**Kick-off: pull starter for the 35 cc brush cutter engine**

Our engine customer needs a recoil starter for its small four-stroke. Users complain of the jerk when the pull meets compression. With the crankshaft stalled there, the handle must still give at least 25 mm, and the work put in must go back to the crankshaft.

**Volume and cost.** 200,000 a year, EUR 3.50 ex works. We mould plastics and assemble by hand; metal parts come in to our drawings. A mould may have two side cores at most. The benches have no welding or gluing.

**Use**
- Stroke at least 0.75 m, and four crankshaft turns.
- Cranking takes 3 N m. Users pull with up to 150 N.
- Engine off, the handle is held home with at least 4 N, and needs no more than 15 N at full stroke.
- 12,000 starts, outdoors, −20 to +85 °C.
- A dealer can change the rope with hand tools.

**Room**
- Cover within 120 x 150 mm, standing out no more than 60 mm from the lower bolt faces.
- The handle may overhang the cover's edge by 30 mm.
- Mass under 260 g.
- Cooling air passes through the cover: 700 mm² open, with no gap for a 12 mm test finger.

**What it meets on the engine**
- Three M5 bolts, tightened to 2 N m: two 63 mm apart, and one 83.5 mm above their midpoint, its face 6.7 mm further out. They must stay tight.
- The crankshaft, midway between the lower bolts and 41.5 mm above them.
- The engine's pawls, which catch four ratchet teeth, 34 mm across the tips, 11 to 20 mm outboard of the lower bolt faces.
- Two rubber tank pads, 26 x 10 mm, 51.4 mm apart and 26.8 mm below the lower bolts.
- Seen from the engine, the crankshaft turns anticlockwise, and the rope leaves at the upper right, 25° from upright.

---

Depths are given as z, from the inner face of the cover plate, positive towards the engine. The lower bolt faces are at z = 9.

## From the hand to the crankshaft

**1. Two layers of rope on a 45.6 mm drum.** The 3 mm rope lies at radii of 24.3 and 26.9 mm. Three turns below and 2.25 above give 2π(3 × 24.3 + 2.25 × 26.9) = 838 mm. Three turns in a single layer would need a rope circle of 80 mm for a 0.75 m stroke. That widens the cover to about 130 mm, over the limit, and gives only three crankshaft turns.

Cranking is hardest on the inner layer: 3 N m / 24.3 mm = 123 N, plus about 10 N for the rewind spring. The highest torque comes from a full pull on the outer layer: 150 N × 26.9 mm = 4.0 N m. I size the drive for that.

**2. A steel coil as the cushion.** A bonded rubber ring in the same room, between a 17 mm hub and a 41.8 mm ring, would have to twist about 1 rad to give 25 mm at the handle. Its shear strain at the hub would be about 240%, too much for 12,000 starts. A torsion spring of 2.8 mm wire, with five coils on a mean diameter of 21.4 mm, gives 32 N mm per degree.

**3. The coil nests inside reel and cam.** It starts on the reel's web at z = −26.7 and ends inside the toothed part of the cam. Standing in front of the reel, it would start 13.2 mm further forward. The starter would then stand out 65 mm instead of 52 mm, against a limit of 60 mm. The rewind spring goes behind the reel, since the coil fills the drum.

**4. A stop at 65°.** There the coil carries 65 × 32 = 2.1 N m, at 1,080 MPa including curvature, in wire of about 1,930 MPa. At 75° it would see 1,245 MPa and last an estimated 23,000 full strokes. That is too few, as each pull meets compression two or three times, and 12,000 starts make 24,000 to 36,000 strokes. At 4.0 N m without a stop it would pass 2,000 MPa and take a set. A lug under the cam therefore meets a rib of the reel. It takes the remaining 1.9 N m at a radius of 18.6 mm, about 103 N. The coil is left-handed, so the drive tightens it; at the stop it is still about 0.4 mm clear of the hubs.

## Getting the rope back

**5. A long, thin rewind spring.** The strip is 0.4 x 8 mm and 2.76 m long. Each turn adds 2π × 190,000 × 8 × 0.4³ / (12 × 2,763) = 18 N mm. It is formed to open 7.2 turns if let out of its case, so it holds the handle with 7.2 × 18.4 / 26.9 = 4.9 N at rest and about 9.4 N at full stroke. The peak stress is about 1,080 MPa, so I specify high-yield 301 strip of at least 1,700 MPa. A 0.6 mm steel lid, held by two pressed pins, keeps the spring in its case. Without it, lifting the reel would bare the spring, which can fly out and cut the dealer. Lid and pin heads take 1.4 mm of depth.

**6. Six ribs keep the rope in its groove.** They stand 0.5 to 0.8 mm from the reel's flanges, too little for a 3 mm rope to slip through.

## One post carries everything

**7. The post is moulded with the housing.** A pressed-in steel pin would be stiffer, but adds a part and a pressing to every starter, which the cost aim speaks against. The worst case is a full pull with one pawl alone on the cam: 4.0 N m / 15.7 mm = 257 N. At the root, (150 × 16.2 + 257 × 30.6) N mm / 227 mm³ = 45 MPa before the notch effect. That is why the post steps out from 10.5 to 13.2 mm and has a 1.5 mm root fillet. A straight 10.5 mm post would see over 90 MPa, too near the roughly 100 MPa of moist PA6-GF30.

**8. Acetal between two nylon parts.** The reel is acetal. It runs on the post, and its own journal carries the cam over 12 mm, so nylon never rubs on nylon.

**9. One screw holds the stack.** It seats on the post, not on the cam, and leaves 0.5 mm of end play. Its 12.4 mm flange overlaps the cam's ledge by 1.7 mm.

## The cover and its outlets

**10. Glass-filled nylon housing, 2.2 mm walls.** Aluminium at the same walls would add about 47 g in the plate and well wall alone, reaching 292 g, and we would have to buy it in. Three curved slots give about 820 mm² for air, 8.6 mm wide at most. Raised lips stiffen their edges. Between the tank pads the rim is low and would leave a gap 20 mm wide, so a wall as high as the pad pockets joins them there and keeps fingers out.

**11. Steel sleeves at the bolts.** Nylon creeps at 85 °C and would let the bolts go slack. Bolt head, sleeve and engine form a steel-to-metal path.

**12. A steel eyelet in line with the rope.** It starts 25 mm from the point where the rope leaves the reel, so the rope bends less than 9° even from the outermost turn.

**13. A 58 mm handle.** It overhangs the cover by about 22 mm; an 80 mm grip would pass 30 mm. Its round foot seats in the eyelet's bell at any lean.

## Making it at 200,000 a year

- **Housing, PA6-GF30:** two-plate mould with one side core for the rope guide. The post and bosses are cored from outside to even out the walls.
- **Reel, acetal:** two slides open the rope groove, the most we may use; one carries the pin for the rope hole.
- **Cam, PA6-GF30, and handle, PA6:** plain two-plate moulds. Every hollow opens along the pull.
- **Sleeves and eyelet, C10C steel:** cold headed, pierced, knurled and plated.
- **Case lid, 0.6 mm steel sheet:** stamped and plated.
- **Lid pins, C10C steel:** cold headed, knurled and plated.
- **Damper spring, oil-tempered SiCr wire:** CNC coiled, stress relieved, phosphated. Bends have an inside radius of one wire diameter.
- **Rewind spring, 301 strip:** hooked and coiled on a spring former, stress relieved, delivered in a keeper.
- **Bought:** 5 x 18 mm flanged thread-forming screw, T25; 1 m of 3 mm braided polyester rope.

## Putting it together

1. Press three sleeves and the eyelet into the housing.
2. Push the rewind spring from its keeper into the case, outer hook over the anchor. Grease spring and post. Lay the lid on the case and press in its two pins.
3. Knot the rope, seat the knot in the reel and wind the rope on.
4. Lead the rope's end through the eyelet, lower the reel, and turn it anticlockwise until its nose takes the inner hook.
5. Grease the damper spring and the reel's journal. Set the spring in the reel, then the cam over its upper leg.
6. Drive the screw until it seats on the post.
7. Thread and knot the handle.
8. Lay the rope in the notch of the reel's rim and turn the reel to preload the spring, 1.7 turns from slack.

## Against the brief

- **Give at a stalled crankshaft:** to be tested; 1.134 rad × 24.3 mm = 27.6 mm on the inner layer from an unloaded coil. As 25 mm takes 59° of the 65°, the engine's drag before compression may twist the coil by only 6°, which is 0.2 N m. That drag must be measured before the stop is settled. The coil returns about 0.9 to 1.2 J, depending on play at its legs.
- **Stroke and turns:** met, 0.84 m and 5.2.
- **3 N m within 150 N:** to be tested; 133 N before friction, about 140 N with it.
- **150 N pull:** to be tested, above all the post when hot. Its 45 MPa leaves out the notch, and the 100 MPa holds at room temperature, so the root must first be worked out with the fillet's notch effect and the strength at 85 °C. If that falls short, the post needs a thicker root or the steel pin.
- **Handle force:** to be tested; 4.9 and 9.4 N before friction.
- **12,000 starts:** to be tested. The damper needs 24,000 to 36,000 full strokes. From the 23,000 estimated for a stop at 75°, the lower stress at 65° gives 23,000 × (75 / 65)⁵ = 47,000. This takes life to go with the fifth power of stress, which is cautious for spring wire; a life test must confirm it.
- **−20 to +85 °C, bolts staying tight:** to be tested.
- **Cover:** met, 105 x 132 mm, standing out 52 mm. **Overhang:** met, 22 mm.
- **Mass:** met, 245 g.
- **Air and test finger:** met in the slots, 820 mm² and 8.6 mm. Between the tank pads a wall closes the 20 mm notch in the rim up to the height of the pad pockets. Whether the engine leaves room for it, and how closely it meets it, is to be tested.
- **Bolts, pads, pawls, rope direction:** met as given; the draft of the pockets pinches the rubber pads by up to 0.2 mm at the bottom.
- **Side cores, no welding or gluing:** met.
- **Rope change:** met for tools, with three bolts and one T25 screw. The lid holds the rewind spring in its case meanwhile; to be tried, also on starters that have been hot.
- **Cost:** not costed, so the EUR 3.50 is open; moulding, hand assembly and quotes for the metal parts must be added up before release. The moulded post, the single screw and the simple moulds serve it; the lid and its two pins add to it.

Weak spots that stay open:
- The bolts have 0.6 mm of play in their sleeves and the bearings add 0.3 mm, so the cam can sit off the crankshaft's axis. This needs a trial on an engine. The ribs beside the lower bolts also rise 2 mm past the bolt faces, and the pad pockets, the wall between them and the rim's lower corners 1 mm, so the engine must leave room there. The customer has yet to confirm it; otherwise they must be lowered.
- The rope's knot is under the cam. With the reel lifted, the rewind spring's inner hook shows in the lid's 23 mm hole, and the lid's pins are held only by nylon, which creeps. Their hold after heat must be tested before a dealer lifts a reel; if they loosen, screws must replace them.
- The reel's front flange can lean on a rib for an instant when one pawl takes the full pull. If the life test shows wear there, the ribs must stand further off.
- The rope's exit is open to dirt. Running in dust must show whether the reel's bearing stands it, or the exit needs a wiper.
- The centre screw is held only by the thread it forms in the post, and the cam can rub on its flange. The end play keeps the cam from being clamped under it, but its tightness must be checked in the life test.
- The spring case meets the floor in a sharp corner, since the strip must lie flat there.

design.py (build123d, millimetres) builds the pieces and their assembly, and ends with product, the parts list, where each made piece names the folder of its shop programs. Its other words: bodies: what moves as one, the first standing still; joins: how the copies of a body hold; joints: a tree, each at 0 in the pose drawn; flexible: thin and springy; stops: copies that meet at the end of a range; couples: gears, screws, belts and cables; springs: their two ends; cables: drawn only; order: each copy with the way it comes from, and how far; show: about six seconds of the product at work; stands: false if it is held, hung or bolted down; mounted: what a wall, door or bench holds; slack: loose by nature, but captive; part_of: the larger machine; in_place: wound, tied or threaded where it sits; yearly: how many are made in a year; spec: the ratings, loads, sizes and flows of such a product.

FILE: design.py
"""Recoil starter with a spring-cushioned cam, for a 35 cc brush cutter engine."""
from math import atan, cos, degrees, hypot, radians, sin, tan

from build123d import *


# Housing, reel, cam and springs share one frame: z is the reel's axis and points at the engine,
# z = 0 is the inner face of the housing's plate, y is up.
WALL, DRAFT = 2.2, 1

# Plate, rim and tank-pad pockets
ARCH_R, ARCH_UP = 52.5, 2
FOOT_DOWN, FOOT_W, FOOT_R = 78, 85, 5
RIM_H, FOOT_H, FOOT_STEP = 8, 10, 54
FOOT_GAP, CORNER_FILL = 63, 70
RIM_T, RIM_DRAFT, SILL_H = 2, 4, 1.5
POCKET_X, POCKET_DOWN, POCKET_L, POCKET_W, POCKET_R, POCKET_WALL = 25.7, 68.3, 31.2, 15, 5, 2.4
BARRIER_DOWN = 72.6  # a wall between the pockets, which keeps fingers out where the rim is low
MARK_D, MARK_DEPTH = 6, 0.3
MARKS = [(10, 44.5), (40.5, 11.5), (0, -68.3)]
MARK_PAIRS = [(15, -45), (42.3, -32.6), (38.2, -57), (24.7, -69.3)]

# Vents
VENT_IN, VENT_OUT, VENT_R, LIP_W, LIP_H = 41.5, 48.2, 1.8, 1.8, 1.2
VENT_ANGLES = [(100, 160), (168.5, 224), (-44, 7.5)]
VENT_STOP = 12.3

# Bolt bosses, for M5 bolts, and their ribs
BOLT_X, BOLT_DOWN, BOLT_UP = 31.5, 41.5, 42
SLEEVE_D, SLEEVE_BORE, SLEEVE_L, SLEEVE_MOUTH_R = 8, 6.2, 4.5, 0.4
PRESS = 0.08  # sleeves, eyelet and lid pins are knurled over their seats; the knurl is not drawn
SLEEVE_FLANGE_D, FLANGE_T = 11, 1
BOSS_R, BOSS_H, SHOULDER_R, SHOULDER_H, BOSS_FOOT_R = 6.2, 9, 8, 7.5, 9.2
HEAD_ROOM_R = 6
TOP_BOSS_H = SLEEVE_L - WALL
LOW_BOLTS = [(-BOLT_X, -BOLT_DOWN), (BOLT_X, -BOLT_DOWN)]
SEATS = [(0, BOLT_UP, -WALL), *((x, y, BOSS_H - SLEEVE_L) for x, y in LOW_BOLTS)]
RIB_T, FORK_H, STRUT_H = 1.7, 11, 8
FORK = [(39.8, -44.8), (30.4, -50.7), (28, -48.2)]
BAR_UP, BAR_L, BAR_T, BAR_H = 50, 10.5, 1.3, 2.5
CRADLE = [(0, 34.5), (5.2, 34.5), (7, 36), (8.2, 39), (7.3, 39.2), (6, 36.8), (4.6, 35.7), (0, 35.7)]
CRADLE_H = 3.5
BRIDGE_W = 7  # joins the cradle to the top boss, level with its face

# Levels along the axis
CAM_TOP, CAM_FLOOR, CAM_FLANGE_TOP, RING_TOP, REEL_TOP = -2, -9, -11.5, -11, -13.5
REEL_WALL, GROOVE_W = 2, 11.2
ROPE_Z = REEL_TOP - REEL_WALL - GROOVE_W / 2
WEB_TOP = ROPE_Z - GROOVE_W / 2
REEL_BACK = WEB_TOP - REEL_WALL
STRIP_T, STRIP_W = 0.4, 8
CASE_H = STRIP_W + 0.2
LID_T, PIN_HEAD_T = 0.6, 0.8  # the lid that keeps the rewind spring in its case, and the heads of its pins
FLOOR = REEL_BACK - CASE_H - LID_T - PIN_HEAD_T - 0.5
HUBS_MEET, END_PLAY = -23, 0.5
POST_TOP = CAM_FLOOR + END_PLAY

# Well and spring case
WELL_R, WELL_DRAFT, MOUTH_R = 34.4, 2, 3.5
GUARD_R, GUARD_W, GUARD_T = 31.3, 3.5, 1.8  # ribs that keep the rope in its groove
GUARD_ANGLES = (-144, -90, -36, 54, 126, 180)
TIE_ANGLES, TIE_T = (-117, -63, *GUARD_ANGLES), 1.2  # low ribs between the spring case and the well's wall
FLOOR_R = 1.5
CROWN_R, BACK = 13, FLOOR - 4.2  # the floor thickens toward the post, which takes the rope's pull
CASE_R, CASE_WALL, CASE_GAP, ANCHOR_ANGLE = 28, 1.8, 14, 90
LID_R, LID_BORE_R = 30.6, 11.5  # the reel's arbor passes through the lid
PIN_D, PIN_L, PIN_HEAD_D, PIN_TIE_T, PIN_ANGLES = 2.5, 6, 4.4, 5, (-18, 162)
LID_PINS = [(LID_R * cos(radians(angle)), LID_R * sin(radians(angle)), FLOOR + CASE_H) for angle in PIN_ANGLES]

# Post: the acetal reel runs on its whole length and rests on its shoulder; the cam turns on the reel's journal. Both are greased.
POST_D, POST_TIP_D, POST_ROOT_D, POST_DRAFT, PLAY = 10.5, 8.2, 13.2, 0.5, 0.3
POST_SHOULDER, CONE_TOP, CONE_H, ROOT_FILLET = -12, -24.2, 1.25, 1.5
PILOT_D, PILOT_DEPTH, POST_CORE_D = 4.2, 19.5, 6

# Reel and rope
REEL_R, RING_IN, RING_OUT = 30.5, 20.9, 22.7
NOTCH_W, NOTCH_R, NOTCH_ANGLE, NOTCH_CORNER = 2.9, 26.7, -83, 0.8
DRUM_R, HUB_R, JOURNAL_R = 22.8, 8.5, 6.85
FENCE_T, FENCE_TOP, FENCE_DRAFT, SEAT_RIB_T = 1, -14, 0.6, 2.4  # the wall round the damper, and the ribs beside its leg
POCKET_SPAN, RIB_SPAN = 60, 7  # degrees of the knot's pocket and of a cross rib
ROPE_D = 3
LAYER, KNOT_D, KNOT_TAIL, STROKE = 2.6, 7.5, 7, 840
LAYERS = [DRUM_R + ROPE_D / 2 + k * LAYER for k in range(2)]
ROPE_R = sum(LAYERS) / 2

# Rope guide and eyelet, in line with the rope as it leaves the reel
PULL_LEAN, GUIDE_END, GUIDE_R, GUIDE_L = 25, 34.5, 7, 23
EYELET_D, EYELET_BORE, EYELET_SEAT, EYELET_FLANGE_D, BELL_R = 7, 4.2, 6, 10.5, 1.8
EYELET_L = 9.5  # its nose reaches the well, so that the rope runs on steel only
PASSAGE_L, HOLLOW_DEPTH = 19, 12

# Cam
CAM_R, CAM_FLANGE_T = 20.1, 1.7
TEETH, TOOTH_ANGLE, ROOT_R, TIP_R, RAMP, LAND = 4, 51, 14.3, 17.1, 48, 41.5
TIP_CHAMFER, RAMP_BLEND = 1.6, 6
RECESS_R, RECESS_FLOOR_R = 9.5, 7.3
LEG_ANGLE, LEG_SLOT_W, LEG_SLOT_IN, LEG_SLOT_OUT = 16, 3.1, 10, 13.6
ROOM_R, LOBE_R, CAM_WALL, SOCKET_SPAN = 12.5, 14.7, 2, 48
LUG_R, LUG_T, LUG_H, LUG_SPAN = 19.6, 2, 5, 30

# Damper spring: oil-tempered SiCr wire, left-handed, so that the drive tightens it; 32 N mm a degree, unloaded at rest.
# At 2.1 N m, before the coils can close on the hubs, the cam's lug meets a rib of the reel and takes the rest.
WIRE, COIL_R = 2.8, 10.7
COILS, PITCH, LEG_BEND, LOW_LEG = 5, 3, 1.5 * WIRE, 4.6
TWIST, KICK = 65, 20  # degrees that the lug allows under drive, and backward
COIL_Z = WEB_TOP + WIRE / 2 + 0.1
COIL_ANGLE = LEG_ANGLE + degrees(atan(LEG_BEND / COIL_R))
LUG_ANGLE = COIL_ANGLE - KICK - LUG_SPAN
LEG_ROOT = COIL_Z + COILS * PITCH + LEG_BEND

# Rewind spring of high-yield strip (1.4310 +C1700), as it lies with the rope in: half turns packed in the case, then open ones drawn in to the arbor.
# It is wound 1.7 turns from slack in its case, and pulls the handle with 5 N at rest and 10 N at full stroke, with 1.8 turns to spare.
PACKED, PACK_STEP, OPEN, OPEN_R = 24, 0.23, 17, 19.5
FREE_TURNS, EYE_GRIP = 7.2, 20  # turns that it opens out of its case, and degrees that each half of its last turn closes
HOOK_R, HOOK_TAIL, INNER_HOOK, HOOK_PLAY, STRIP_GAP = 1.8, 3, 120, 0.15, 0.05
ARBOR_R, NOSE_R, NOSE_WRAP, ARBOR_LEAD = 8.1, 10.7, 135, 2.2
ARBOR_END = FLOOR + ROOT_FILLET + 0.1
STRIP_OUT, STRIP_IN = CASE_R - STRIP_T / 2 - STRIP_GAP, NOSE_R + STRIP_T / 2 + STRIP_GAP
SPIRAL = [*(STRIP_OUT - k * PACK_STEP for k in range(PACKED + 1)), *(OPEN_R + (STRIP_IN - OPEN_R) * k / OPEN for k in range(OPEN + 1))]
ANCHOR_R = HOOK_R - STRIP_T / 2 - HOOK_PLAY

# Centre screw: 5 mm thread-forming screw for plastics, T25 socket
SCREW_D, SCREW_L, SCREW_PITCH = 5, 18, 2.2
SCREW_FLANGE_D, HEAD_D, HEAD_H, T25 = 12.4, 10.2, 3.6, 4.5

# Handle: x along the grip, z along the stem from its foot
GRIP_L, GRIP_DRAFT, GRIP_LEAN = 58, 4, 14
GRIP_W, GRIP_END_W = 16, 13
GRIP_SEAM, GRIP_TOP, GRIP_CROWN_R, SEAM_STEP = 28, 35.5, 130, 0.2
GRIP_UNDER = [(0, 20.8), (12, 21.5), (18, 22.2), (23.5, 21.8), (31, 23.4)]
GRIP_CORNER_R, GRIP_UNDER_R, STEM_BLEND = 4.5, 3, 2.5
STEM_D = 13
BALL_R = 6  # the stem's round foot, which sits in the eyelet's bell at any lean
KNOT_SEAT, KNOT_WELL_D, ROPE_HOLE, LEAD_IN = 4.5, 8.4, 3.6, 1.2
KNOT_SIT = (KNOT_D ** 2 - ROPE_HOLE ** 2) ** 0.5 / 2  # a knot's centre from the mouth of its hole

PULL = Rot(0, 0, -PULL_LEAN) * Pos(ROPE_R, GUIDE_END, ROPE_Z) * Rot(-90, 0, 0)  # the guide's face; z runs out along the rope


def polar(r, angle):
    return r * cos(radians(angle)), r * sin(radians(angle))


def lean(height, angle=DRAFT):
    return abs(height) * tan(radians(angle))


def post_side(gap=0):
    """The post's bearing faces from the top down, as points of a profile; with a gap, the reel's bore."""
    r, root, cone_foot = POST_D / 2 + gap, POST_ROOT_D / 2 + gap, CONE_TOP - CONE_H
    return [(r, POST_SHOULDER), (r + lean(CONE_TOP - POST_SHOULDER, POST_DRAFT), CONE_TOP + gap, ROOT_FILLET),
            (root, cone_foot + gap, 0.6), (root + lean(ARBOR_END - cone_foot, POST_DRAFT), ARBOR_END)]


def drafted(sketch, z0, z1, angle=DRAFT, end_r=0):
    """A prism on the sketch from z0 to z1, all of whose walls lean in toward z1, where its edge may be rounded."""
    base = Plane.XY.offset(z0)
    with BuildPart() as prisms:
        for face in sketch.faces():
            with BuildPart() as prism:
                extrude(base * face, z1 - z0, dir=(0, 0, 1))
                draft(prism.faces().filter_by(Plane.XY, reverse=True), base, angle if z1 > z0 else -angle)
                if end_r:
                    fillet(prism.edges().group_by(Axis.Z)[-1 if z1 > z0 else 0], end_r)
    return prisms.part


def turned(*points):
    """A solid of revolution about z through (r, z) or (r, z, corner radius)."""
    with BuildPart() as body:
        with BuildSketch(Plane.XZ) as profile:
            Polygon(*(p[:2] for p in points), align=None)
            for r, z, radius in (p for p in points if len(p) == 3):
                fillet(profile.vertices().sort_by_distance((r, z))[0], radius)
        revolve(axis=Axis.Z)
    return body.part


def sector(r, start, end):
    with BuildSketch() as slice_:
        with BuildLine():
            rim = CenterArc((0, 0), r, start, end - start)
            Polyline(rim @ 1, (0, 0), rim @ 0)
        make_face()
    return slice_.sketch


def band(path, width):
    """The strip of that width along a flat path."""
    with BuildSketch() as strip:
        with BuildLine():
            left, right = (path.offset_2d(width / 2, Kind.INTERSECTION, side, closed=False) for side in (Side.LEFT, Side.RIGHT))
            add([left, right])
            for end in (path @ 0, path @ 1):
                Line(*(side.vertices().sort_by_distance(end)[0] for side in (left, right)))
        make_face()
    return strip.sketch


def outline():
    with BuildSketch() as plan:
        with BuildLine():
            CenterArc((0, ARCH_UP), ARCH_R, 0, 180)
            for side in (-1, 1):
                TangentArc((side * ARCH_R, ARCH_UP), (side * FOOT_W / 2, -FOOT_DOWN), tangent=(0, -1))
            Line((-FOOT_W / 2, -FOOT_DOWN), (FOOT_W / 2, -FOOT_DOWN))
        make_face()
        fillet(plan.vertices().group_by(Axis.Y)[0], FOOT_R)
    return plan.sketch


def inside_rim():
    """The plan within the rim; the lower corners are filled up to the pockets."""
    plan = outline()
    with BuildSketch() as room:
        offset(plan, -RIM_T)
        with Locations((-ARCH_R, -FOOT_DOWN), (ARCH_R, -FOOT_DOWN)):
            Rectangle(2 * ARCH_R - FOOT_GAP, 2 * (FOOT_DOWN - CORNER_FILL), mode=Mode.SUBTRACT)
    return room.sketch


def rim_steps():
    """What is taken off the rim between its two raised corners: a little over the arch, and all but a sill at the foot."""
    with BuildSketch() as arch:
        with Locations((0, -FOOT_STEP)):
            Rectangle(5 * ARCH_R, 4 * ARCH_R, align=(Align.CENTER, Align.MIN))
    with BuildSketch() as foot:
        with Locations((0, -POCKET_DOWN)):
            Rectangle(FOOT_GAP + 0.4, ARCH_R, align=(Align.CENTER, Align.MAX))
    return [drafted(arch.sketch, FOOT_H, RIM_H, RIM_DRAFT), drafted(foot.sketch, FOOT_H, SILL_H, RIM_DRAFT)]


def vents():
    sectors = [sector(ARCH_R + 5, *angles) for angles in VENT_ANGLES]
    with BuildSketch() as slots:
        add(sectors)
        with Locations((0, ARCH_UP)):
            Circle(VENT_OUT, mode=Mode.INTERSECT)
        Circle(VENT_IN, mode=Mode.SUBTRACT)
        Rectangle(2 * VENT_STOP, 3 * ARCH_R, mode=Mode.SUBTRACT)
        fillet(slots.vertices().filter_by(lambda v: abs(v.Y) > 3 and abs(v.Y - ARCH_UP) > 1), VENT_R)
    return slots.sketch


def dome():
    """The outside of the well."""
    r, back = WELL_R + WALL, FLOOR - WALL
    return turned((0, 0), (r + WALL, 0), (r + WALL, -WALL), (r - lean(WALL, WELL_DRAFT), -WALL, WALL / 2),
                  (r - lean(back, WELL_DRAFT), back, FLOOR_R + WALL), (CROWN_R, BACK), (0, BACK))


def rope_guide():
    """A round-backed tower on the outside of the well, which runs back until it meets the well's wall."""
    x, y = polar(GUIDE_R, -DRAFT)
    root = ROPE_Z + WALL / 2
    with BuildPart() as tower:
        with BuildSketch():
            with BuildLine():
                ThreePointArc((-x, -y), (0, GUIDE_R), (x, -y))
                Polyline((x, -y), (x + lean(root), root), (-x - lean(root), root), (-x, -y))
            make_face()
        extrude(amount=GUIDE_L, dir=(0, 0, -1))
    return PULL * tower.part


def guide_hollow():
    """The tower is cored from its face, between the rope passage and the plate."""
    near, far = -EYELET_D / 2 - WALL, ROPE_Z + WALL + 1.2
    with BuildSketch() as hollow:
        with Locations((0, (near + far) / 2)):
            RectangleRounded(2 * (GUIDE_R - 1.8), near - far, 1)
    return PULL * drafted(hollow.sketch, 0, -HOLLOW_DEPTH)


def rope_passage():
    r = EYELET_D / 2
    return PULL * turned((0, 0), (r, 0), (r, -EYELET_SEAT), (r - 0.15, -PASSAGE_L), (0, -PASSAGE_L))


def spring_case():
    """The plan of the ring wall round the rewind spring; it ends in the anchor for the outer hook."""
    gap = sector(WELL_R, -CASE_GAP, 0)
    with BuildSketch() as ring:
        Circle(CASE_R + CASE_WALL)
        Circle(CASE_R, mode=Mode.SUBTRACT)
        add(gap, mode=Mode.SUBTRACT)
        with Locations((STRIP_OUT + HOOK_R, -HOOK_PLAY)):
            Circle(ANCHOR_R)
        for angle in TIE_ANGLES:
            with PolarLocations(CASE_R + CASE_WALL / 2, 1, angle - ANCHOR_ANGLE):
                Rectangle(WELL_R - CASE_R - CASE_WALL / 2, TIE_T, align=(Align.MIN, Align.CENTER))
        for angle in PIN_ANGLES:  # wider ones take the lid's pins
            with PolarLocations(CASE_R + CASE_WALL / 2, 1, angle - ANCHOR_ANGLE):
                Rectangle(WELL_R - CASE_R - CASE_WALL / 2, PIN_TIE_T, align=(Align.MIN, Align.CENTER))
    return Rot(0, 0, ANCHOR_ANGLE) * ring.sketch

def make_housing():
    slots = vents()
    with BuildSketch() as pocket:
        RectangleRounded(POCKET_L, POCKET_W, POCKET_R)
    with BuildSketch() as pad:
        RectangleRounded(POCKET_L - 2 * POCKET_WALL, POCKET_W - 2 * POCKET_WALL, POCKET_R - POCKET_WALL)
    with BuildSketch() as barrier:
        with Locations((0, -BARRIER_DOWN)):
            Rectangle(2 * (POCKET_X - POCKET_L / 2 + 2), RIM_T)
    with BuildSketch() as guards:
        for angle in GUARD_ANGLES:
            with PolarLocations(GUARD_R - lean(REEL_TOP - FLOOR), 1, angle):
                Rectangle(GUARD_W, GUARD_T, align=(Align.MIN, Align.CENTER))
    with BuildSketch() as cradle:
        Polygon(*CRADLE, align=None)
        mirror(about=Plane.YZ)
    with BuildSketch() as strut:
        with Locations((FORK[1][0] + 0.4, FORK[1][1])):
            Rectangle(RIB_T, POCKET_DOWN - POCKET_W / 2 + FORK[1][1] + 1, align=(Align.CENTER, Align.MAX))
    ribs = [drafted(band(Wire.make_polygon(FORK, close=False), RIB_T), 0, FORK_H, DRAFT / 2), drafted(strut.sketch, 0, STRUT_H, DRAFT / 2)]

    with BuildPart() as housing:
        # Plate, rim and pockets
        add(drafted(outline(), FOOT_H, -WALL, RIM_DRAFT, WALL))
        add(drafted(inside_rim(), FOOT_H, 0, RIM_DRAFT), mode=Mode.SUBTRACT)
        add(rim_steps(), mode=Mode.SUBTRACT)
        with Locations((-POCKET_X, -POCKET_DOWN), (POCKET_X, -POCKET_DOWN)):
            add(drafted(pocket.sketch, 0, FOOT_H))
            add(drafted(pad.sketch, FOOT_H, 0, end_r=1), mode=Mode.SUBTRACT)
        add(drafted(barrier.sketch, 0, FOOT_H))

        # Well and rope guide
        add(rope_guide())
        add(guide_hollow(), mode=Mode.SUBTRACT)
        add(dome())
        add(turned((0, 1), (WELL_R + MOUTH_R + 1, 1), (WELL_R + MOUTH_R + 1, 0), (WELL_R, 0, MOUTH_R),
                   (WELL_R - lean(FLOOR, WELL_DRAFT), FLOOR, FLOOR_R), (0, FLOOR)), mode=Mode.SUBTRACT)
        add(rope_passage(), mode=Mode.SUBTRACT)
        add(drafted(guards.sketch, FLOOR, REEL_TOP - REEL_WALL / 2))

        # Spring case and post, the post cored from outside
        add(drafted(spring_case(), FLOOR, FLOOR + CASE_H, POST_DRAFT))
        with Locations(*LID_PINS):
            Cylinder(PIN_D / 2, PIN_L, align=(Align.CENTER, Align.CENTER, Align.MAX), mode=Mode.SUBTRACT)
        *side, (root, _) = post_side()
        add(turned((0, POST_TOP), (POST_TIP_D / 2, POST_TOP, 0.3), (POST_TIP_D / 2 + 0.04, POST_SHOULDER, 0.2), *side,
                   (root + 0.02, FLOOR, ROOT_FILLET), (POST_D, FLOOR), (POST_D, FLOOR - 1), (0, FLOOR - 1)))
        pilot_end = POST_TOP - PILOT_DEPTH
        add(turned((0, POST_TOP), (SCREW_D / 2 + 0.1, POST_TOP), (SCREW_D / 2 + 0.05, POST_SHOULDER), (PILOT_D / 2 + 0.07, POST_SHOULDER - 0.5),
                   (PILOT_D / 2 - 0.07, pilot_end), (0, pilot_end)), mode=Mode.SUBTRACT)
        add(turned((0, pilot_end - WALL), (POST_CORE_D / 2 - 0.1, pilot_end - WALL, 1),
                   (POST_CORE_D / 2 + 0.1, BACK), (0, BACK)), mode=Mode.SUBTRACT)

        # Vents with raised lips
        add(drafted(offset(slots, LIP_W, mode=Mode.PRIVATE), 0, LIP_H, 25))
        add(drafted(slots, LIP_H, -WALL), mode=Mode.SUBTRACT)

        # Bolt bosses and their ribs
        with Locations(*LOW_BOLTS):
            add(turned((0, -1), (BOSS_FOOT_R + 1.5, -1), (BOSS_FOOT_R + 1.5, 0), (BOSS_FOOT_R, 0, 1.2), (SHOULDER_R, SHOULDER_H, 0.6),
                       (BOSS_R, SHOULDER_H), (BOSS_R - 0.2, BOSS_H), (0, BOSS_H)))
        with Locations((0, BOLT_UP)):
            add(turned((0, -2), (BOSS_R + 0.2, -2), (BOSS_R, TOP_BOSS_H, 0.4), (0, TOP_BOSS_H)))
        add(drafted(cradle.sketch, -MOUTH_R, CRADLE_H, DRAFT / 2))
        with Locations((0, BOLT_UP - BOSS_R + WALL / 4, TOP_BOSS_H)):
            Box(BRIDGE_W, WALL, TOP_BOSS_H + 1, align=(Align.CENTER, Align.CENTER, Align.MAX))
        with BuildSketch():
            with Locations((0, BAR_UP)):
                SlotOverall(BAR_L, BAR_T)
        extrude(amount=BAR_H)
        add(ribs + [mirror(rib, Plane.YZ, mode=Mode.PRIVATE) for rib in ribs])
        with Locations(*SEATS):
            Cylinder(SLEEVE_D / 2, SLEEVE_L, align=(Align.CENTER, Align.CENTER, Align.MIN), mode=Mode.SUBTRACT)
            add(turned((0, 0), (HEAD_ROOM_R, 0), (HEAD_ROOM_R + lean(40, POST_DRAFT), -40), (0, -40)), mode=Mode.SUBTRACT)

        # Ejector marks
        with Locations(*MARKS, *((side * x, y) for x, y in MARK_PAIRS for side in (-1, 1))):
            Cylinder(MARK_D / 2, MARK_DEPTH, align=(Align.CENTER, Align.CENTER, Align.MAX), mode=Mode.SUBTRACT)
    return housing.part


def make_sleeve():
    r, bore = (SLEEVE_D + PRESS) / 2, SLEEVE_BORE / 2
    return turned((bore, -FLANGE_T), (SLEEVE_FLANGE_D / 2, -FLANGE_T, 0.3), (SLEEVE_FLANGE_D / 2, 0, 0.3), (r, 0),
                  (r, SLEEVE_L - 0.6), (r - 0.15, SLEEVE_L), (bore, SLEEVE_L, SLEEVE_MOUTH_R))


def make_eyelet():
    r, bore = (EYELET_D + PRESS) / 2, EYELET_BORE / 2
    return turned((bore, FLANGE_T, BELL_R), (EYELET_FLANGE_D / 2, FLANGE_T, 0.3), (EYELET_FLANGE_D / 2, 0, 0.3), (r, 0),
                  (r, 0.6 - EYELET_SEAT), (r - 0.2, -EYELET_SEAT), (r - 0.2, -EYELET_L, 0.2), (bore, -EYELET_L, 1))

def reel_body():
    front, flare = REEL_TOP - REEL_WALL, lean(REEL_R - DRUM_R, 2)
    *bore, (end, _) = post_side(PLAY / 2)
    lip = POST_TIP_D / 2 + PLAY
    return turned((lip, RING_TOP), (lip, POST_SHOULDER), *bore, (end, ARBOR_END), (ARBOR_R - 0.5, ARBOR_END), (ARBOR_R - 0.4, REEL_BACK),
                  (REEL_R, REEL_BACK, 0.6), (REEL_R, WEB_TOP - flare, 0.9), (DRUM_R, WEB_TOP, 1),
                  (DRUM_R, front, 1), (REEL_R, front + flare, 0.6), (REEL_R, REEL_TOP, 0.4),
                  (RING_OUT + 0.1, REEL_TOP), (RING_OUT, RING_TOP, 0.4), (RING_IN, RING_TOP, 0.3),
                  (RING_IN - lean(WEB_TOP - RING_TOP, FENCE_DRAFT), WEB_TOP, 0.5), (HUB_R, WEB_TOP, 0.5), (HUB_R - 0.05, HUBS_MEET, 0.3),
                  (JOURNAL_R + lean(HUBS_MEET - RING_TOP, POST_DRAFT), HUBS_MEET), (JOURNAL_R, RING_TOP, 0.4))


def arbor():
    """A snail with a nose for the rewind spring's inner hook. Its bevelled end enters the spring's eye; turned forward it picks up the hook, and backward it ramps under it."""
    with BuildSketch() as snail:
        with BuildLine():
            nose = JernArc((NOSE_R, 0), (0, 1), HOOK_R - STRIP_T / 2 - STRIP_GAP, NOSE_WRAP)
            ramp = TangentArc((NOSE_R, 0), (-ARBOR_R, 0), tangent=(0, -1))
            TangentArc(ramp @ 1, nose @ 1, tangent=(0, 1))
        make_face()
    inside, tip = POST_ROOT_D / 2 + PLAY + 0.1, ARBOR_R - 0.5
    bevel = turned((inside, REEL_BACK), (inside, ARBOR_END), (tip, ARBOR_END), (NOSE_R + 0.1, ARBOR_END + ARBOR_LEAD), (NOSE_R + 0.1, REEL_BACK))
    return drafted(Rot(0, 0, ANCHOR_ANGLE) * snail.sketch, REEL_BACK, ARBOR_END, POST_DRAFT) & bevel


def reel_walls():
    """The fence round the damper, the seat for its lower leg, the ends of the knot's pocket and the rib that stops the cam's lug."""
    with BuildLine() as leg:
        bend = JernArc((COIL_R, 0), (0, 1), LEG_BEND, -90)
        Line(bend @ 1, bend @ 1 + (LOW_LEG + 0.4, 0))
    slot_w = WIRE + 2 * PLAY
    slot = band(leg.wire(), slot_w)
    starts = (180 - POCKET_SPAN / 2 - RIB_SPAN, 180 + POCKET_SPAN / 2, LUG_ANGLE - TWIST - RIB_SPAN)
    ribs = [sector(DRUM_R, start - COIL_ANGLE, start - COIL_ANGLE + RIB_SPAN) for start in starts]
    with BuildSketch() as walls:
        Circle(ROOM_R + FENCE_T)
        Rectangle(DRUM_R, LEG_BEND + slot_w / 2 + SEAT_RIB_T, align=Align.MIN)
        add(ribs)
        Circle(RING_IN + 0.5, mode=Mode.INTERSECT)
        Circle(ROOM_R, mode=Mode.SUBTRACT)
        add(slot, mode=Mode.SUBTRACT)
    return drafted(Rot(0, 0, COIL_ANGLE) * walls.sketch, FENCE_TOP, WEB_TOP, -FENCE_DRAFT)


def rope_hole():
    """Through the drum, flared where the rope bends into the groove."""
    r, depth = ROPE_HOLE / 2, DRUM_R - RING_IN + 1
    bore = turned((0, -depth), (r, -depth), (r, -0.8), (r + 1, 0.2), (0, 0.2))
    return Location((-DRUM_R, 0, ROPE_Z), (0, -90, 0)) * bore


def make_reel():
    with BuildPart() as reel:
        add([reel_body(), arbor(), reel_walls()])
        # Rope hole to the knot, and the notch that holds the rope while the spring is preloaded
        add(rope_hole(), mode=Mode.SUBTRACT)
        with BuildSketch(Plane.XY.offset(REEL_TOP)) as notch:
            Circle(REEL_R + 1)
            Circle(REEL_R + 0.1, mode=Mode.SUBTRACT)
            with PolarLocations(REEL_R, 1, NOTCH_ANGLE):
                SlotOverall(2 * (REEL_R - NOTCH_R), NOTCH_W)
            fillet(notch.vertices().sort_by_distance(polar(REEL_R, NOTCH_ANGLE))[:2], NOTCH_CORNER)
        extrude(amount=-REEL_WALL, mode=Mode.SUBTRACT)
    return reel.part


def make_cam():
    under, ceiling = CAM_FLANGE_TOP - CAM_FLANGE_T, CAM_TOP - CAM_WALL
    with BuildSketch() as teeth:
        with BuildLine():
            for start in (TOOTH_ANGLE + k * 360 / TEETH for k in range(TEETH)):
                Line(polar(ROOT_R, start), polar(TIP_R, start + RAMP))
                CenterArc((0, 0), TIP_R, start + RAMP, LAND)
                Line(polar(TIP_R, start + RAMP + LAND), polar(ROOT_R, start + 360 / TEETH))
        make_face()
        fillet([teeth.vertices().sort_by_distance(polar(TIP_R, TOOTH_ANGLE + RAMP + k * 360 / TEETH))[0] for k in range(TEETH)], RAMP_BLEND)
        fillet(teeth.vertices().filter_by(lambda v: hypot(v.X, v.Y) < ROOT_R + 0.1), 0.4)
    lobes = [sector(LOBE_R, TOOTH_ANGLE + RAMP - 2 + k * 360 / TEETH, TOOTH_ANGLE + RAMP + LAND - 12 + k * 360 / TEETH) for k in range(TEETH)]
    with BuildSketch() as room:
        Circle(ROOM_R)
        add(lobes)
    socket = sector(LOBE_R + 0.2, LEG_ANGLE - SOCKET_SPAN / 2, LEG_ANGLE + SOCKET_SPAN / 2) & offset(teeth.sketch, -CAM_WALL / 2)
    lug = sector(LUG_R, LUG_ANGLE, LUG_ANGLE + LUG_SPAN) - Circle(LUG_R - LUG_T)
    with BuildPart() as cam:
        add(drafted(teeth.sketch, CAM_FLANGE_TOP, CAM_TOP))
        add(turned((0, under), (CAM_R, under), (CAM_R, CAM_TOP - 4 * TIP_CHAMFER), (TIP_R - TIP_CHAMFER, CAM_TOP), (0, CAM_TOP)), mode=Mode.INTERSECT)
        add(turned((0, under), (CAM_R, under), (CAM_R, CAM_FLANGE_TOP, 0.4), (0, CAM_FLANGE_TOP)))
        add(drafted(lug, under, under - LUG_H, POST_DRAFT))
        # Room for the damper, the socket for its leg, and the hub inside it
        add(drafted(room.sketch, under, ceiling, POST_DRAFT), mode=Mode.SUBTRACT)
        add(drafted(socket, ceiling, LEG_ROOT))
        add(turned((0, HUBS_MEET), (HUB_R - 0.1, HUBS_MEET, 0.3), (HUB_R + 0.02, CAM_FLOOR - 0.5), (RECESS_R + 1.1, ceiling), (0, ceiling)))
        # Recess for the screw, and the bore that turns on the reel's journal
        ledge, bore = POST_TIP_D / 2 + PLAY + 0.1, JOURNAL_R + PLAY / 2
        add(turned((0, CAM_TOP), (RECESS_R, CAM_TOP), (RECESS_FLOOR_R, CAM_FLOOR, 1.2), (ledge, CAM_FLOOR), (ledge, RING_TOP + PLAY), (bore, RING_TOP + PLAY, 0.4),
                   (bore + lean(HUBS_MEET - RING_TOP - PLAY, POST_DRAFT), HUBS_MEET), (0, HUBS_MEET)), mode=Mode.SUBTRACT)
        add(drafted(leg_slot(), CAM_FLOOR, CAM_TOP, POST_DRAFT), mode=Mode.SUBTRACT)
    return cam.part


def leg_slot():
    with BuildSketch() as slot:
        with PolarLocations((LEG_SLOT_IN + LEG_SLOT_OUT) / 2, 1, LEG_ANGLE):
            RectangleRounded(LEG_SLOT_OUT - LEG_SLOT_IN, LEG_SLOT_W, 1)
    return slot.sketch


def damper_path():
    """Its five edges, from the tip of the lower leg, which points outward, to the tip of the upper one, which stands along the axis."""
    out, up, quarter = Vector(1, 0, 0), Vector(0, 0, 1), (1.17, 1.17)  # the bends leave the helix as quarter circles
    with BuildLine():
        coil = Helix(PITCH, COILS * PITCH, COIL_R, (0, 0, COIL_Z), lefthand=True)
        low = Spline((COIL_R + LEG_BEND, LEG_BEND, COIL_Z), coil @ 0, tangents=(-out, coil % 0), tangent_scalars=quarter)
        high = Spline(coil @ 1, (COIL_R, -LEG_BEND, LEG_ROOT), tangents=(coil % 1, up), tangent_scalars=quarter)
        return Line(low @ 0 + out * LOW_LEG, low @ 0), low, coil, high, Line(high @ 1, (COIL_R, -LEG_BEND, CAM_TOP))


def make_damper_spring():
    low_leg, low_bend, coil, high_bend, high_leg = damper_path()
    quarters = [coil.trim(k / (4 * COILS), (k + 1) / (4 * COILS)) for k in range(4 * COILS)]
    with BuildPart() as spring:
        for edge in (low_leg, low_bend, *quarters, high_bend, high_leg):
            with BuildSketch(Plane(edge @ 0, z_dir=edge % 0)):
                Circle(WIRE / 2)
            sweep(path=edge, is_frenet=True)
    return spring.part


def make_lid():
    """Keeps the rewind spring in its case when the reel is lifted."""
    with BuildPart() as lid:
        with BuildSketch():
            Circle(LID_R)
            with Locations(*(pin[:2] for pin in LID_PINS)):
                Circle(PIN_HEAD_D / 2 + 0.2)
                Circle((PIN_D + PLAY) / 2, mode=Mode.SUBTRACT)
            Circle(LID_BORE_R, mode=Mode.SUBTRACT)
        extrude(amount=LID_T)
    return lid.part


def make_lid_pin():
    r = (PIN_D + PRESS) / 2
    return turned((0, -PIN_L), (r - 0.3, -PIN_L), (r, 0.6 - PIN_L), (r, 0), (PIN_HEAD_D / 2, 0),
                  (PIN_HEAD_D / 2, PIN_HEAD_T, 0.3), (0, PIN_HEAD_T))


def make_rewind_spring():
    with BuildLine() as path:
        tail = Line((STRIP_OUT + 2 * HOOK_R, HOOK_TAIL), (STRIP_OUT + 2 * HOOK_R, 0))
        turn = JernArc(tail @ 1, tail % 1, HOOK_R, -180)
        for r0, r1 in zip(SPIRAL, SPIRAL[1:]):
            turn = JernArc(turn @ 1, turn % 1, (r0 + r1) / 2, 180)
        JernArc(turn @ 1, turn % 1, HOOK_R, INNER_HOOK)
    with BuildPart() as spring:
        extrude(band(path.wire(), STRIP_T), STRIP_W, dir=(0, 0, 1))
    return spring.part


def make_screw():
    with BuildPart() as screw:
        add(turned((0, -SCREW_L), (SCREW_D / 2 - 0.6, -SCREW_L), (SCREW_D / 2, 1 - SCREW_L), (SCREW_D / 2, 0), (SCREW_FLANGE_D / 2, 0),
                   (SCREW_FLANGE_D / 2, FLANGE_T, 0.4), (HEAD_D / 2, FLANGE_T), (HEAD_D / 2 - 0.2, HEAD_H, 2.3), (0, HEAD_H)))
        with BuildSketch(Plane.XY.offset(HEAD_H)) as socket:
            Circle(T25 / 2)
            with PolarLocations(0.55 * T25, 6):
                Circle(0.19 * T25, mode=Mode.SUBTRACT)
        extrude(amount=-2, mode=Mode.SUBTRACT)
    return screw.part


def make_rope():
    """Five and a quarter turns on the reel, in two nested layers, and the end with its knot and tail."""
    step, knot = ROPE_D - 0.1, RING_IN - 0.25 - KNOT_SIT
    *full, last = [(r, ROPE_Z + (k - (-1) ** n / 4) * step) for n, r in enumerate(LAYERS) for k in (1, 0, -1)]
    with BuildPart() as rope:  # the turns are drawn as rings
        for turns, start, arc in ((full, 90, 360), ([last], -PULL_LEAN - 90, 90)):
            with BuildSketch(Plane.XZ.rotated((0, 0, start))):
                with Locations(*turns):
                    Circle(ROPE_D / 2)
            revolve(axis=Axis.Z, revolution_arc=arc)
        with Locations((-knot, 0, ROPE_Z)):
            Sphere(KNOT_D / 2)
            for length, way in ((LAYERS[0] - knot, (0, -90, 0)), (KNOT_TAIL, (-90, 0, 0))):
                Cylinder(ROPE_D / 2 - 0.1, length, rotation=way, align=(Align.CENTER, Align.CENTER, Align.MIN))
    return rope.part


def make_knot():
    with BuildPart() as knot:
        Sphere(KNOT_D / 2)
    return knot.part


def grip_plan():
    with BuildSketch() as plan:
        with BuildLine():
            for side in (-1, 1):
                ThreePointArc((-GRIP_L / 2, side * GRIP_END_W / 2), (0, side * GRIP_W / 2), (GRIP_L / 2, side * GRIP_END_W / 2))
                Line((side * GRIP_L / 2, -GRIP_END_W / 2), (side * GRIP_L / 2, GRIP_END_W / 2))
        make_face()
        fillet(plan.vertices(), GRIP_CORNER_R)
    return plan.sketch

def make_handle():
    plan = grip_plan()
    with BuildPart() as back:
        add(drafted(offset(plan, -SEAM_STEP, mode=Mode.PRIVATE), GRIP_SEAM, GRIP_TOP + 1, GRIP_DRAFT))
        with Locations((0, 0, GRIP_TOP - GRIP_CROWN_R)):
            Cylinder(GRIP_CROWN_R, 2 * GRIP_W, rotation=(90, 0, 0), mode=Mode.INTERSECT)
        fillet(back.faces().sort_by(Axis.Z)[-1].edges(), 1)
    with BuildSketch() as cores:
        add(offset(plan, -WALL - 0.4, mode=Mode.PRIVATE))
        Circle(KNOT_WELL_D / 2 + WALL + 0.3, mode=Mode.SUBTRACT)
        fillet(cores.vertices().filter_by(lambda v: abs(v.X) < STEM_D / 2), 1.4)
    with BuildPart() as handle:
        add(drafted(plan, GRIP_SEAM, GRIP_SEAM - 10, GRIP_DRAFT))
        with BuildSketch(Plane.XZ.offset(-GRIP_W)):
            with BuildLine():
                under = Spline(*((-x, z) for x, z in GRIP_UNDER[:0:-1]), *GRIP_UNDER)
                Polyline(under @ 1, ((under @ 1).X, 0), ((under @ 0).X, 0), under @ 0)
            make_face()
        extrude(amount=2 * GRIP_W, mode=Mode.SUBTRACT)
        fillet(handle.faces().filter_by(GeomType.EXTRUSION).edges(), GRIP_UNDER_R)
        with BuildSketch(Plane.XZ):
            with BuildLine():
                foot = CenterArc((0, BALL_R), BALL_R, -90, 90)
                Polyline(foot @ 1, (STEM_D / 2, GRIP_SEAM - 3), (0, GRIP_SEAM - 3), foot @ 0)
            make_face()
        revolve(axis=Axis.Z)
        fillet(handle.edges(Select.NEW), STEM_BLEND)
        add(back.part)
        # Cored from the back; the knot sits at the bottom of the middle well
        add(drafted(cores.sketch, GRIP_TOP, GRIP_SEAM - 3.8, 2, 0.8), mode=Mode.SUBTRACT)
        add(turned((0, 0), (ROPE_HOLE / 2 + 0.4, 0), (ROPE_HOLE / 2, LEAD_IN), (ROPE_HOLE / 2, KNOT_SEAT), (KNOT_WELL_D / 2, KNOT_SEAT, 1),
                   (KNOT_WELL_D / 2 + lean(GRIP_TOP), GRIP_TOP), (0, GRIP_TOP)), mode=Mode.SUBTRACT)
    return handle.part


STAND = Location((0, 0, FOOT_DOWN), (90, 0, 0))
BALL_Z = FLANGE_T - BELL_R + ((BALL_R + BELL_R) ** 2 - (EYELET_BORE / 2 + BELL_R) ** 2) ** 0.5
GRIP = STAND * PULL * Location((0, 0, BALL_Z), (0, GRIP_LEAN - PULL_LEAN, 0)) * Pos(0, 0, -BALL_R)
KNOT_Z = KNOT_SEAT + KNOT_SIT

if __name__ == "__main__":
    sleeve, lid_pin = make_sleeve(), make_lid_pin()
    assembly = Compound(children=[
        STAND * make_housing(),  # Housing-1
        *[STAND * Pos(seat) * sleeve for seat in SEATS],  # Sleeve
        STAND * PULL * make_eyelet(),  # Eyelet-1
        STAND * Location((0, 0, FLOOR), (0, 0, ANCHOR_ANGLE)) * make_rewind_spring(),  # Rewind spring-1
        STAND * Pos(0, 0, FLOOR + CASE_H) * make_lid(),  # Case lid-1
        *[STAND * Pos(pin) * Pos(0, 0, LID_T) * lid_pin for pin in LID_PINS],  # Lid pin
        STAND * make_reel(),  # Reel-1
        STAND * make_rope(),  # Rope-1
        STAND * Rot(0, 0, COIL_ANGLE) * make_damper_spring(),  # Damper spring-1
        STAND * make_cam(),  # Cam-1
        STAND * Pos(0, 0, POST_TOP) * make_screw(),  # Centre screw-1
        GRIP * make_handle(),  # Handle-1
        GRIP * Pos(0, 0, KNOT_Z) * make_knot(),  # Rope knot-1
    ])


def spot(place, *point):
    return list((place * Pos(*point)).position)


TO_ENGINE = [0, -1, 0]
ALONG_ROPE = [sin(radians(PULL_LEAN)), 0, cos(radians(PULL_LEAN))]
ALONG_STEM = [sin(radians(GRIP_LEAN)), 0, cos(radians(GRIP_LEAN))]
REEL_PER_MM = degrees(1 / ROPE_R)
PEAK_PULL, CRANKING = 150, 3  # N on the handle, and N m at the cam
PAWL_R = (ROOT_R + TIP_R) / 2

product = {
    "name": "Recoil starter",
    "yearly": 200000,
    "part_of": "brush cutter engine",
    "stands": False,
    "mounted": ["Housing-1"],
    "pieces": {
        "Housing": {"folder": "housing", "material": "PA6-GF30", "finish": "black plastic"},
        "Sleeve": {"folder": "sleeve", "material": "cold-heading steel C10C", "finish": "brass"},  # yellow passivated zinc
        "Eyelet": {"folder": "eyelet", "material": "cold-heading steel C10C", "finish": "nickel"},
        "Rewind spring": {"folder": "rewind_spring", "material": "stainless spring steel 301", "finish": "stainless steel", "flexible": True},
        "Case lid": {"folder": "case_lid", "material": "steel sheet DC01", "finish": "zinc steel"},
        "Lid pin": {"folder": "lid_pin", "material": "cold-heading steel C10C", "finish": "zinc steel"},
        "Reel": {"folder": "reel", "material": "acetal (POM)", "finish": "black plastic"},
        "Damper spring": {"folder": "damper_spring", "material": "spring steel", "finish": "steel"},  # phosphated and greased
        "Cam": {"folder": "cam", "material": "PA6-GF30", "finish": "black plastic"},
        "Handle": {"folder": "handle", "material": "PA6", "finish": "black plastic"},
        "Centre screw": {"bought": "thread-forming screw for plastics 5 x 18, flanged pan head, T25", "material": "steel", "finish": "zinc steel", "grams": 4.5,
                         "threads": [{"male": True, "d": SCREW_D, "pitch": -SCREW_PITCH, "from": [0, 0, 0], "to": [0, 0, -SCREW_L]}]},
        "Rope": {"bought": "braided polyester starter rope 3 mm x 1 m", "material": "polyester cord", "finish": "#c8c6b8 fabric", "grams": 6},
        "Rope knot": {"bought": "knot in the end of the starter rope", "material": "polyester cord", "finish": "#c8c6b8 fabric", "grams": 0.2},
    },
    "bodies": {
        "frame": ["Housing-1", "Case lid-1"],
        "reel": ["Reel-1", "Rope-1", "Damper spring-1"],
        "cam": ["Cam-1"],
        "handle": ["Handle-1", "Rope knot-1"],
    },
    "joins": [*([f"Sleeve-{k}", "Housing-1", "press"] for k in (1, 2, 3)), ["Eyelet-1", "Housing-1", "press"],
              *([f"Lid pin-{k}", "Housing-1", "press"] for k in (1, 2)), ["Rope-1", "Reel-1", "linked"]],
    "joints": [
        # The handle hangs free on the rope and goes any way; the stroke ends when the rope hangs on its knot in the reel
        {"name": "pull", "type": "slide", "on": "frame", "moves": "handle", "at": spot(GRIP, 0, 0, 0), "axis": ALONG_ROPE, "range": [0, STROKE], "slack": True},
        {"name": "reel", "type": "hinge", "on": "frame", "moves": "reel", "at": spot(STAND, 0, 0, ROPE_Z), "axis": TO_ENGINE, "range": [0, STROKE * REEL_PER_MM]},
        {"name": "cushion", "type": "hinge", "on": "reel", "moves": "cam", "at": spot(STAND, 0, 0, CAM_FLANGE_TOP), "axis": TO_ENGINE, "range": [-TWIST, KICK]},
    ],
    "stops": [{"joint": "pull", "at": 0, "between": ["Handle-1", "Eyelet-1"]},
              *({"joint": "cushion", "at": end, "between": ["Cam-1", "Reel-1"]} for end in (-TWIST, KICK))],
    "couples": [{"follows": "reel", "drive": "pull", "ratio": REEL_PER_MM, "cable": True}],
    "springs": [
        {"copy": "Rewind spring-1", "from": ["frame", spot(STAND * Rot(0, 0, ANCHOR_ANGLE), STRIP_OUT + 2 * HOOK_R, HOOK_TAIL, FLOOR + STRIP_W / 2)],
         "to": ["reel", spot(STAND * Rot(0, 0, ANCHOR_ANGLE) * Pos(STRIP_IN - HOOK_R, 0), *polar(HOOK_R, INNER_HOOK), FLOOR + STRIP_W / 2)]},
        {"copy": "Damper spring-1", "from": ["reel", spot(STAND * Rot(0, 0, COIL_ANGLE), COIL_R + LEG_BEND + LOW_LEG, LEG_BEND, COIL_Z)],
         "to": ["cam", spot(STAND * Rot(0, 0, COIL_ANGLE), COIL_R, -LEG_BEND, CAM_TOP)]},
    ],
    "cables": [{"d": ROPE_D, "finish": "#c8c6b8 fabric", "through": [
        ["reel", spot(STAND, *polar(LAYERS[1], -PULL_LEAN - 25), ROPE_Z), [sin(radians(PULL_LEAN + 25)), 0, cos(radians(PULL_LEAN + 25))]],
        ["frame", spot(STAND, *polar(LAYERS[1], -PULL_LEAN), ROPE_Z), ALONG_ROPE],
        ["frame", spot(STAND * PULL, 0, 0, -EYELET_L), ALONG_ROPE],
        ["handle", spot(GRIP, 0, 0, KNOT_Z), ALONG_STEM]]}],
    "order": [
        {"put": ["Housing-1"]},
        {"put": ["Sleeve-1", "Sleeve-2", "Sleeve-3"], "from": [0, 1, 0], "travel": 50},
        {"put": ["Eyelet-1"], "from": ALONG_ROPE, "travel": 40},
        {"put": ["Rewind spring-1"], "from": TO_ENGINE, "travel": 50},
        {"put": ["Case lid-1"], "from": TO_ENGINE, "travel": 50},
        {"put": ["Lid pin-1", "Lid pin-2"], "from": TO_ENGINE, "travel": 50},
        {"group": "wound reel", "steps": [{"put": ["Reel-1"]}, {"put": ["Rope-1"], "in_place": "wound"}]},
        # The rope's end is led out through the eyelet first; the reel is lowered, and turned until its nose takes the spring's hook
        {"put": ["@wound reel"], "from": TO_ENGINE, "travel": 50},
        {"put": ["Damper spring-1"], "from": TO_ENGINE, "travel": 40},
        {"put": ["Cam-1"], "from": TO_ENGINE, "travel": 40},
        {"put": ["Centre screw-1"], "from": TO_ENGINE, "travel": 40},
        # After knotting, the reel is preloaded with the rope in its notch
        {"put": ["Handle-1"], "from": ALONG_ROPE, "travel": 40},
        {"put": ["Rope knot-1"], "in_place": "tied"},
    ],
    "spec": {
        "grams": 245,
        "work": [{"drive": "pull", "by": "arm", "out": "reel", "travel": 5 * 360, "newtons": 1000 * CRANKING}],
        "loads": [{"joint": "pull", "newtons": PEAK_PULL},
                  {"joint": "cushion", "newton_metres": CRANKING},
                  {"on": "Reel-1", "newtons": PEAK_PULL, "way": ALONG_ROPE, "at": spot(STAND, *polar(DRUM_R, -PULL_LEAN), ROPE_Z)},
                  # One pawl alone on a tooth
                  {"on": "Cam-1", "newtons": 1000 * CRANKING / PAWL_R, "way": [sin(radians(TOOTH_ANGLE)), 0, -cos(radians(TOOTH_ANGLE))],
                   "at": spot(STAND, *polar(PAWL_R, TOOTH_ANGLE), (CAM_TOP + CAM_FLANGE_TOP) / 2)}],
    },
    "show": [
        {"move": {"pull": 60}, "seconds": 1},
        {"move": {"pull": 60 + TWIST / REEL_PER_MM, "cushion": -TWIST}, "seconds": 0.8},
        {"move": {"pull": 450, "cushion": 0}, "seconds": 1.4},
        {"move": {"pull": 0}, "seconds": 2.6},
    ],
}
